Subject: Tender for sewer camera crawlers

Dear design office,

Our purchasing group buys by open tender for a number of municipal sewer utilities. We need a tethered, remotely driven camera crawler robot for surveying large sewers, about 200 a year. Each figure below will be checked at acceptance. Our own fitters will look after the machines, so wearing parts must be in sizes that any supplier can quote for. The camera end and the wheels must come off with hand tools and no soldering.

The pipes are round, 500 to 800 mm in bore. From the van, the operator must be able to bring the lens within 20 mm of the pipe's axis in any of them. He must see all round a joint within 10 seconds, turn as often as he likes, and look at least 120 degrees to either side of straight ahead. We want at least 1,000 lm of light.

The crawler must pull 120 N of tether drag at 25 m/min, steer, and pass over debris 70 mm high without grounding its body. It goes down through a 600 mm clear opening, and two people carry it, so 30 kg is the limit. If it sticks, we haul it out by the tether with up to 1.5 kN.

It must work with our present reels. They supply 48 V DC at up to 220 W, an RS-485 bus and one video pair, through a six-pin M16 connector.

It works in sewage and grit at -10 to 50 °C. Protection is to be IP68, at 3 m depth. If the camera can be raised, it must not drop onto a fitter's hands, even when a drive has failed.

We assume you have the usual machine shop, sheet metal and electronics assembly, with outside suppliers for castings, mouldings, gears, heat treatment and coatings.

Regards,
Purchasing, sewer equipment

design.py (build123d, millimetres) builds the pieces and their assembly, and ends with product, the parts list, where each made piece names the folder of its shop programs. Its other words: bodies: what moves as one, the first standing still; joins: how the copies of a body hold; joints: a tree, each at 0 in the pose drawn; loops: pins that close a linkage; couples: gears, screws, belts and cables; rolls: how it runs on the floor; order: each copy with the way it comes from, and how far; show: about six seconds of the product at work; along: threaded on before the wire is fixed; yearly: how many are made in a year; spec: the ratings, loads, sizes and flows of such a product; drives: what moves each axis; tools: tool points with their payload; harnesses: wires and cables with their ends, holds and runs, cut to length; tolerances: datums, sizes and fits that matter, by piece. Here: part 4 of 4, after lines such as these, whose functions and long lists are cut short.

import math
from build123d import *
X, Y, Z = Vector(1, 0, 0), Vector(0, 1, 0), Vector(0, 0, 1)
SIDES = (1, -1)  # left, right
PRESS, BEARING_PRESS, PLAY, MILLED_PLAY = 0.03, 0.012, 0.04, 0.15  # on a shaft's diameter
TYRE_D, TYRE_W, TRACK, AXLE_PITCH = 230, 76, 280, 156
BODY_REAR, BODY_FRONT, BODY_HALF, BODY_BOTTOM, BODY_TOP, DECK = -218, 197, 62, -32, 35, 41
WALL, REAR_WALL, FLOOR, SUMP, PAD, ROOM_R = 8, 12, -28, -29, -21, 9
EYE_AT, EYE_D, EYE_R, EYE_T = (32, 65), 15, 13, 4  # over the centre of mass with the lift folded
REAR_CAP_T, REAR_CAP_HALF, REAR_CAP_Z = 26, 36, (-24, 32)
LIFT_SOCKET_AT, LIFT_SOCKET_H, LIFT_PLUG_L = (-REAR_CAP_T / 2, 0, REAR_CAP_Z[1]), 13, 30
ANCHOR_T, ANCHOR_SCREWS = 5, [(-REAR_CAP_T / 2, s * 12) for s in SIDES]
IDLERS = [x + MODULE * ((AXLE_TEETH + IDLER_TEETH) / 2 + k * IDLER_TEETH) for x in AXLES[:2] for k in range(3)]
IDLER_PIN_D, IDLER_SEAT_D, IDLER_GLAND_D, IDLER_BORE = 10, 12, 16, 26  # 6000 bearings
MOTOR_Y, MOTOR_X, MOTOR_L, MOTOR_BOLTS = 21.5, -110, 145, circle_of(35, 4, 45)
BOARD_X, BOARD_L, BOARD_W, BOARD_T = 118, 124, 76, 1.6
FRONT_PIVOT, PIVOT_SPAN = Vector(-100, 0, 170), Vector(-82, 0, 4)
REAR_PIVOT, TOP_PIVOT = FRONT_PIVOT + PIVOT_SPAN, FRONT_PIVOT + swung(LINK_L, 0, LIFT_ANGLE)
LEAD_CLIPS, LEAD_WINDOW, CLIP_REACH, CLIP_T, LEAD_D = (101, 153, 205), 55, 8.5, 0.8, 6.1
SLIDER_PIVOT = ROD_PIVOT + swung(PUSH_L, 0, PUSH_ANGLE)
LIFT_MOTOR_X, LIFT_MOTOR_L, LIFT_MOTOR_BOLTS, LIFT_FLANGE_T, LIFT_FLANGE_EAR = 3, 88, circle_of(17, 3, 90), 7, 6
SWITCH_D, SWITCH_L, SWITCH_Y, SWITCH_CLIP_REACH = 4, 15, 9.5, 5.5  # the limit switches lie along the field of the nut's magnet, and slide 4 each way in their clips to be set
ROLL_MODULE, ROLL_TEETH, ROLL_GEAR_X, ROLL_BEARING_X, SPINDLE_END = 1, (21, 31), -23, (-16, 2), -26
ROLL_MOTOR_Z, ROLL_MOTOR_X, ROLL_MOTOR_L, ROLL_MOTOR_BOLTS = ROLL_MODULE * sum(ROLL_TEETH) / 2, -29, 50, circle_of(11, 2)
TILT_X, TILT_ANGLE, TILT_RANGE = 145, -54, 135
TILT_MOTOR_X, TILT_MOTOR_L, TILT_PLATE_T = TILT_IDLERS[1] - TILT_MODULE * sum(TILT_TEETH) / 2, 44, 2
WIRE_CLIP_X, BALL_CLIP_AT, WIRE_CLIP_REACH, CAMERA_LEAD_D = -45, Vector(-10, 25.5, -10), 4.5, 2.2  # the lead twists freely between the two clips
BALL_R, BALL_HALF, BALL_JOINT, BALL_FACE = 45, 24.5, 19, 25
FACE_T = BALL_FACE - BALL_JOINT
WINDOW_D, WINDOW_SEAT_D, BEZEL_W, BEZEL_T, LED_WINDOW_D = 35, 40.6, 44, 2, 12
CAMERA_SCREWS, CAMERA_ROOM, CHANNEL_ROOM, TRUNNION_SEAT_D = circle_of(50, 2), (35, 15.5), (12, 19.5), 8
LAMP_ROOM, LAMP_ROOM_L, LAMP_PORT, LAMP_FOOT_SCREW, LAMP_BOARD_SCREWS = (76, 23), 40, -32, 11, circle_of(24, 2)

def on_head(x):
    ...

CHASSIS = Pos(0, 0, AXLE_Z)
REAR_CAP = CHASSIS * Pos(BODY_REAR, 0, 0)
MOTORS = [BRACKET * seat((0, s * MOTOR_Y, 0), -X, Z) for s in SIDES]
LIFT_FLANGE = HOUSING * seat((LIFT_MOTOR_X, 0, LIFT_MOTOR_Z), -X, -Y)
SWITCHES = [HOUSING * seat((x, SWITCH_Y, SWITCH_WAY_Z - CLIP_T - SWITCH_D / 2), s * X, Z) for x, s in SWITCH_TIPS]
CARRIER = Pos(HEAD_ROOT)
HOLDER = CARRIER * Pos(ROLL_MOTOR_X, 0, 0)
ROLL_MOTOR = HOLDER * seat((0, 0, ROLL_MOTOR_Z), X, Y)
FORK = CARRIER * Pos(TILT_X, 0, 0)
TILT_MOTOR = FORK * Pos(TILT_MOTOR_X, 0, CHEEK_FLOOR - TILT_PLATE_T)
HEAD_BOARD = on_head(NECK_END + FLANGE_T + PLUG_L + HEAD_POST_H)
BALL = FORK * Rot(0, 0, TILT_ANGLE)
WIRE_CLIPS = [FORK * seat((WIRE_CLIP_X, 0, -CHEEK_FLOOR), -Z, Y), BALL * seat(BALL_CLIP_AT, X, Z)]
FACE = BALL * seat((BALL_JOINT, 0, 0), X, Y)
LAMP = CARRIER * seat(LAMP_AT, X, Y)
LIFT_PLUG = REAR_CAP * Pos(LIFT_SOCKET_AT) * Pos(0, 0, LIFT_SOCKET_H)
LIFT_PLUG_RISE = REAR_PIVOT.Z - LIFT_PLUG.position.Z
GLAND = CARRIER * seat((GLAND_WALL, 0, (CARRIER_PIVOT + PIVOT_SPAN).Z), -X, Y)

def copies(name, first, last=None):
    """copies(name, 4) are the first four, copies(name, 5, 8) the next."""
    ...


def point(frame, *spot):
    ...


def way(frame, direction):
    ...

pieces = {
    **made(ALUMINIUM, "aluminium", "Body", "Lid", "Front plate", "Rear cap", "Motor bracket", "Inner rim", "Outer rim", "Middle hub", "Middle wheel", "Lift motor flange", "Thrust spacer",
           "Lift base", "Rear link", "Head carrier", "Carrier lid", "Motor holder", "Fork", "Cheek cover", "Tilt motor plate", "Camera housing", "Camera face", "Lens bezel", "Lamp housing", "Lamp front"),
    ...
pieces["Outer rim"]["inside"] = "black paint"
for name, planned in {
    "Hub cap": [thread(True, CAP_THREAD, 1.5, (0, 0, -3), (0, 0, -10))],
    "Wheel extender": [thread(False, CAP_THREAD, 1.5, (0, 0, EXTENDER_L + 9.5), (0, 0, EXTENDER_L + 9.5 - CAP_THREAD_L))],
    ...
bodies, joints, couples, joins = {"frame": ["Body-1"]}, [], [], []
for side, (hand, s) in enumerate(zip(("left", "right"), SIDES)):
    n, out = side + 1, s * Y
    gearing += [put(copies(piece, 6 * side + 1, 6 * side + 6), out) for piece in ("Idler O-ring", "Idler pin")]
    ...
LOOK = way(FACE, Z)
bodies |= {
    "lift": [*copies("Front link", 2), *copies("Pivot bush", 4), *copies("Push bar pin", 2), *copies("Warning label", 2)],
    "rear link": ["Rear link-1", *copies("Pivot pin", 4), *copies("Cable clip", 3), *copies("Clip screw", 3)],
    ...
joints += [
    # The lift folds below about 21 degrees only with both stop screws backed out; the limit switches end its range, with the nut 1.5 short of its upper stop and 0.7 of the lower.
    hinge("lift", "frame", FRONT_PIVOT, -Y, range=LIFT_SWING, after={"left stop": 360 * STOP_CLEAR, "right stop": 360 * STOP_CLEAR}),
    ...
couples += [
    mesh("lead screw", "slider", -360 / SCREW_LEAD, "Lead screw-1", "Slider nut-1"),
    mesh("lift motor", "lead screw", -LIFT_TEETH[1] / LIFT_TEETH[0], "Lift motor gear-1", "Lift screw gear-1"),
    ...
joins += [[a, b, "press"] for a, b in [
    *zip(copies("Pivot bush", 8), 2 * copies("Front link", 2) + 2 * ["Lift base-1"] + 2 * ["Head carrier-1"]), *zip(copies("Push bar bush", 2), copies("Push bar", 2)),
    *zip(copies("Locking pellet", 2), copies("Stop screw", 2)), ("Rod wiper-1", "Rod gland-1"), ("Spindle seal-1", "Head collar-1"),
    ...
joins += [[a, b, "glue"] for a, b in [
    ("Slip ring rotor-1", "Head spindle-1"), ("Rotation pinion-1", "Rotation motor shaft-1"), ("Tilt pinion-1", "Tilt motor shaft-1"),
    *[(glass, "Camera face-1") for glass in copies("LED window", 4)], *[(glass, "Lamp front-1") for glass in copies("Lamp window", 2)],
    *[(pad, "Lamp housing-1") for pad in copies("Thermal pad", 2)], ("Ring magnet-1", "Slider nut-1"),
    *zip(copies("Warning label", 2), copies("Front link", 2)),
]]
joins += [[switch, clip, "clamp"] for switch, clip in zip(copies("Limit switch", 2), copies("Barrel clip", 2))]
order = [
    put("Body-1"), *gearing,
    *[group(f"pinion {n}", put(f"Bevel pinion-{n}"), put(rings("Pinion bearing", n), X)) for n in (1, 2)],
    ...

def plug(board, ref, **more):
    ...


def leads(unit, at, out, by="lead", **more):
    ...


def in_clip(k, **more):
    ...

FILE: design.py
def on_motor(n):
    """A tie round the motor's can."""
    return {"tie": f"Drive motor-{n}", "at": point(MOTORS[n - 1], 0, 0, 20 - MOTOR_L) + 20.3 * Z.rotate(Axis.X, -35 * SIDES[n - 1]), "along": X}


def motor_nets(name, amps):
    return [(f"{name}_M1", "red", amps), ("GND", "black", 0.02), (f"{name}_A", "yellow", 0.01), (f"{name}_B", "green", 0.01), ("+3V3", "blue", 0.02), (f"{name}_M2", "white", amps)]


def wires(nets, size, start, end, pins=None):
    """Pin for pin, or from the pins listed."""
    return [[net, f"{start}.{pins[k] if pins else k + 1}", f"{end}.{k + 1}", f"{size} {colour}", amps] for k, (net, colour, amps) in enumerate(nets)]


def motor_lead(name, after, socket, motor, run, size, amps):
    return {"name": f"{name.title()} motor lead", "after": after, "ends": {"board": socket, "motor": motor}, "runs": [{"via": ["motor", *run, "board"], "cover": "twisted"}],
            "wires": wires(motor_nets(name, amps), size, "board", "motor")}


def lift_cable(start, end):
    return {"kind": "8x2x0.14 screened robot cable", "d": LEAD_D, "from": start, "to": end, "cores": [[net, str(k), str(k), colour, amps] for k, (net, colour, amps) in enumerate(LIFT_CORES, 1)]}


SIGNALS = [("RS485_A", "orange", 0.05), ("RS485_B", "white-orange", 0.05), ("VIDEO_P", "violet", 0.02), ("VIDEO_N", "white-violet", 0.02)]
HEAD_NETS = [("+12V", "brown", 0.5), ("GND", "grey", 0.5), *SIGNALS]
LIFT_BRANCHES = {  # nets, and their pins on the drive board
    "ring": (HEAD_NETS, (3, 4, 9, 10, 7, 8)),
    "motor": (motor_nets("ROT", 0.2), (1, 12, 13, 14, 11, 2)),
    "lamp": ([("+12V", "pink", 0.9), ("GND", "white-black", 0.9), ("LAMP_DIM", "white-yellow", 0.01), ("GND", "white-grey", 0.45)], (5, 6, 15, 16)),
}
LIFT_CORES = [net for _, net in sorted((pin, net) for nets, pins in LIFT_BRANCHES.values() for pin, net in zip(pins, nets))]
FUSED = {3: "HEAD_12V>+12V", 5: "LAMP_12V>+12V"}  # pins of the drive board
CORE = "0.14 mm2 flex"
TETHER_SIGNAL_PINS = (2, 5, 3, 6)
RING_PLUG = point(CARRIER, -55, -15, 33)

harnesses = [
    *[motor_lead(hand, "Drive board screw-4", plug("Drive", f"J{3 + k}"), leads(f"Drive motor-{k + 1}", point(MOTORS[k], 0, 0, -MOTOR_L), X, row=Y), [34], "AWG22 silicone", 1.7)
      for k, hand in enumerate(("LEFT", "RIGHT"))],
    motor_lead("LIFT", "Drive board screw-4", plug("Drive", "J5"), leads("Lift motor-1", point(LIFT_FLANGE, 0, -3, -LIFT_MOTOR_L), X, "JST PH 6", row=Y),
               [135, (38, -4, 138), (42, -4, 108), (54, 0, 124)], "AWG24 silicone", 1.7),
    {"name": "Limit switch lead", "after": "Drive board screw-4",
     "ends": {"board": plug("Drive", "J6"), **{end: leads(f"Limit switch-{k + 1}", point(switch, 0, 0, -SWITCH_L), way(switch, -Z), row=Y, pitch=0.9) for k, (end, switch) in enumerate(zip(("UP", "DOWN"), SWITCHES))}},
     "holds": {"fork": {"at": (25, 13, 142), "along": X}},
     "runs": [{"via": ["UP", 90, (-30, 16, 141), "fork"], "cover": "twisted"}, {"via": ["DOWN", 65, (-16, 15, 150), (-4, 15, 144), "fork"], "cover": "twisted"}, {"via": ["fork", 140, (80, 10, 144), "board"], "cover": "twisted"}],
     "wires": [wire for end, pins in (("UP", (1, 2, 3)), ("DOWN", (4, 5, 6)))
               for wire in wires([("+3V3", "brown", 0.01), (f"LIMIT_{end}", "black", 0.01), ("GND", "blue", 0.01)], "AWG28 PTFE", "board", end, pins)]},
    {"name": "Tether lead", "after": "Rear cap screw-4",
     "ends": {"socket": leads("Tether socket-1", point(REAR_CAP, 7 - REAR_CAP_T, 0, 4), X, row=Y), "board": plug("Drive", "J1")},
     "holds": {"clip": in_clip(5), "tie": on_motor(2)},
     "runs": [["socket", 131, (-175, -8, 128), "clip", 131, "tie", 113, (95, -32, 134), "board"]],
     "wires": wires([("VIN", "red", 4.6), ("GND", "black", 4.6)], "AWG20 silicone", "board", "socket", (1, 4)),
     "cables": [{"kind": "2x2x0.14 screened data cable", "d": 4, "from": "board", "to": "socket",
                 "cores": [[net, str(pin), str(k), colour, amps] for k, (pin, (net, colour, amps)) in enumerate(zip(TETHER_SIGNAL_PINS, SIGNALS), 3)]}]},
    {"name": "Lift socket lead", "after": "Rear cap screw-4",
     "ends": {"board": plug("Drive", "J2"), "front": {"by": "strip", "at": (85, 32, 130), "along": X}, "rear": {"by": "strip", "at": (-200, 8, 126), "along": X},
              "socket": leads("Lift socket-1", point(REAR_CAP, LIFT_SOCKET_AT) - 6.5 * Z, -Z, row=Y, pitch=0.7)},
     "holds": {"tie": on_motor(1), "clip": in_clip(4)},
     "runs": [{"via": ["board", 48, "front"], "cover": "twisted"}, ["front", 71, "tie", 131, "clip", 92, "rear"], {"via": ["rear", 42, "socket"], "cover": "twisted"}],
     "wires": wires([(FUSED.get(k, net), *core) for k, (net, *core) in enumerate(LIFT_CORES, 1)], CORE, "board", "front") + wires(LIFT_CORES, CORE, "rear", "socket"),
     "cables": [lift_cable("front", "rear")]},
    {"name": "Lift lead", "after": "Lift plug-1",
     "ends": {"plug": {"on": "Lift socket-1", "drawn": "Lift plug-1", "by": "M12 17", "at": point(LIFT_PLUG, LIFT_PLUG_L, 0, LIFT_PLUG_RISE), "out": X},
              "upper": {"by": "strip", "at": point(GLAND, 0, 0, -4), "along": X, "body": "carrier"},
              "motor": leads("Rotation motor-1", point(ROLL_MOTOR, 7.5, 0, 3 - ROLL_MOTOR_L), Y, "JST ZH 6", row=Z, fitted_in_place=True),
              "ring": {"by": "PicoBlade 6", "at": RING_PLUG, "out": -X, "row": Z, "body": "carrier", "mates": "Slip ring tail.plug", "fitted_in_place": True},
              "lamp": plug("Lamp", "J1", fitted_in_place=True)},
     "holds": {"low clip": in_clip(1), "middle clip": in_clip(2), "high clip": in_clip(3),
               "gland": {"by": "Cable gland-1", "at": point(GLAND, 0, 0, 14.5), "along": X}, "fan": {"at": point(CARRIER, -90, 0, 38), "along": X}},
     "runs": [["plug", 123, "low clip", 52, "middle clip", 52, "high clip", 106.5, "gland", 18.5, "upper"], ["upper", 16, "fan"],
              ["fan", 39, point(CARRIER, -76, 17, 36), "motor"], ["fan", 39, "ring"],
              ["fan", 125, point(CARRIER, -45, 0, 39), point(LAMP, 0, -18, LAMP_PORT), point(LAMP, 12, 3, -30), "lamp"]],
     "wires": [wire for end, (nets, pins) in LIFT_BRANCHES.items() for wire in wires(nets, CORE, "upper", end, pins)],
     "cables": [lift_cable("plug", "upper")]},
    {"name": "Slip ring tail", "after": "Holder screw-2",
     "ends": {"ring": leads("Slip ring stator-1", point(HOLDER), -X, row=Z, pitch=0.9), "plug": {"by": "PicoBlade 6", "at": RING_PLUG, "out": X, "row": Z, "body": "carrier", "mates": "Lift lead.ring"}},
     "runs": [["ring", 55, point(CARRIER, -34, -9, 6), point(CARRIER, -35, -11.5, 22), "plug"]],
     "wires": wires(HEAD_NETS, "AWG28 PTFE", "plug", "ring")},
    {"name": "Slip ring lead", "after": "Head board screw-3",
     "ends": {"ring": leads("Slip ring rotor-1", point(on_head(SPINDLE_END + 20)), X, row=Z, pitch=0.9), "board": plug("Head", "J1")},
     "runs": [{"via": ["ring", 90, point(HEAD_BOARD), "board"], "cover": "twisted"}],
     "wires": wires(HEAD_NETS, "AWG28 PTFE", "board", "ring")},
    motor_lead("TILT", "Tilt motor screw-4", plug("Head", "J2"), leads("Tilt motor-1", point(TILT_MOTOR, 0, 0, -TILT_MOTOR_L), -Z, row=X, pitch=0.9),
               [70, point(FORK, TILT_MOTOR_X + 3, 14, -17), point(FORK, TILT_MOTOR_X + 3, 18, 12)], "AWG30 PTFE", 0.1),
    {"name": "Camera lead", "after": "Wire clip screw-2",
     "ends": {"board": plug("Head", "J3", fitted_in_place=True), "LEDs": plug("Camera LED", "J1"),
              "camera": leads("Zoom camera-1", point(FACE, 15, 0, -BOARD_T - 19), way(FACE, X), "JST SH 5", row=LOOK)},
     "holds": {name: {"by": f"Wire clip-{k + 1}", "at": point(WIRE_CLIPS[k], 0, 0, CAMERA_LEAD_D / 2 + CLIP_T), "along": way(WIRE_CLIPS[k], -Y)} for k, name in enumerate(("cheek", "fan"))},
     "runs": [["board", 95, point(FORK, TILT_MOTOR_X, -19, 0), point(FORK, TILT_MOTOR_X + 2, -3, -26), "cheek", 95, point(FORK, -7, 0, -38.2), point(FORK, 0, 0, -30), point(FORK, 0, 0, -20), point(BALL, -4, 10, -13), "fan"],
              ["fan", 70, point(FACE, 32, -4, -14), point(FACE, 28, 10, -10), "camera"],
              ["fan", 105, point(FACE, 32, 0, -26), point(FACE, 0, 13.7, -24), point(FACE, -29, 10, -22), "LEDs"]],
     "wires": wires([("+12V", "red", 0.2), ("GND", "black", 0.2), ("VIDEO", "violet", 0.02), ("GND", "white-violet", 0.02), ("ZOOM", "yellow", 0.01)], "AWG30 flex", "board", "camera")
              + wires([("+12V", "pink", 0.12), ("LED_N", "grey", 0.12)], "AWG30 flex", "board", "LEDs", (6, 7))},
]

WHEEL_JOINTS = [f"{hand} {where} wheel" for hand in ("left", "right") for where in ("rear", "front")]

product = {
    "name": "Pipe inspection crawler robot",
    "yearly": 200,
    "pieces": pieces,
    "bodies": bodies,
    "joins": joins,
    "joints": joints,
    "couples": couples,
    "loops": [{"between": ["carrier", "rear link"], "at": TOP_PIVOT + PIVOT_SPAN, "axis": Y}, {"between": ["push plate", "slider"], "at": SLIDER_PIVOT, "axis": Y}],
    "rolls": {"along": X, "wheels": list(zip(WHEEL_JOINTS, copies("Tyre", 4)))},
    "drives": [
        *[{"joint": f"{hand} rear wheel", "by": [f"Drive motor-{n}", f"Drive motor shaft-{n}"], "rated": 11, "peak": 16, "speed": 264} for n, hand in ((1, "left"), (2, "right"))],
        {"joint": "lift", "by": ["Lift motor-1", "Lift motor shaft-1"], "rated": 24, "peak": 28, "speed": 4},  # torques when folded (55 N m when raised), mean speed
        {"joint": "head rotation", "by": ["Rotation motor-1", "Rotation motor shaft-1"], "rated": 0.55, "peak": 0.8, "speed": 60},
        {"joint": "head tilt", "by": ["Tilt motor-1", "Tilt motor shaft-1"], "rated": 0.35, "peak": 0.5, "speed": 45},
    ],
    "tools": [{"on": "Lens window-1", "at": point(FACE, 0, 0, FACE_T - BEZEL_T), "payload_kg": 0}],
    "order": order,
    "tolerances": {  # the press fits
        "Body": {"features": [{"at": (x, s * (BODY_HALF - WALL / 2), 0), "d": IDLER_SEAT_D, "size": "H6"} for x in IDLERS for s in SIDES]},
        "Idler pin": {"features": [{"at": (0, 0, -WALL / 2), "d": IDLER_SEAT_D + PRESS, "size": "js6"}]},
        "Camera housing": {"features": [{"at": (0, 0, s * (BALL_HALF - 2)), "d": TRUNNION_SEAT_D, "size": "H6"} for s in SIDES]},
        **{f"{kind} trunnion": {"features": [{"at": (0, 0, BALL_HALF - 2), "d": TRUNNION_SEAT_D + PRESS, "size": "js6"}]} for kind in ("Drive", "Hollow")},
    },
    "harnesses": harnesses,
    "show": [
        {"light": True, "seconds": 0.5},
        {"move": {"roll": 400, "head tilt": -TILT_ANGLE}, "seconds": 1.5},
        {"move": {"lift": -28, "head tilt": 144}, "seconds": 2},
        {"move": {"head rotation": 360}, "seconds": 2},
        {"move": {"roll": 0, "lift": 0, "head tilt": 0}, "seconds": 2},
    ],
    "spec": {"grams": 25000, "size": [None, TRACK + TYRE_W, 455], "volts": 48, "watts": 220, "ip": 68, "celsius": [-10, 50], "use": "outdoor, wet",
             "loads": [{"on": "Tether anchor-1", "newtons": 1500, "way": -X, "at": point(REAR_CAP, -77, 0, REAR_CAP_Z[0] - ANCHOR_T / 2)},
                       *[{"on": f"Lowering eye-{n}", "newtons": 500, "way": Z, "at": point(CHASSIS, EYE_AT[0], s * (BODY_HALF + EYE_T / 2), EYE_AT[1] + EYE_D / 2)} for n, s in zip((1, 2), SIDES)]]},
}
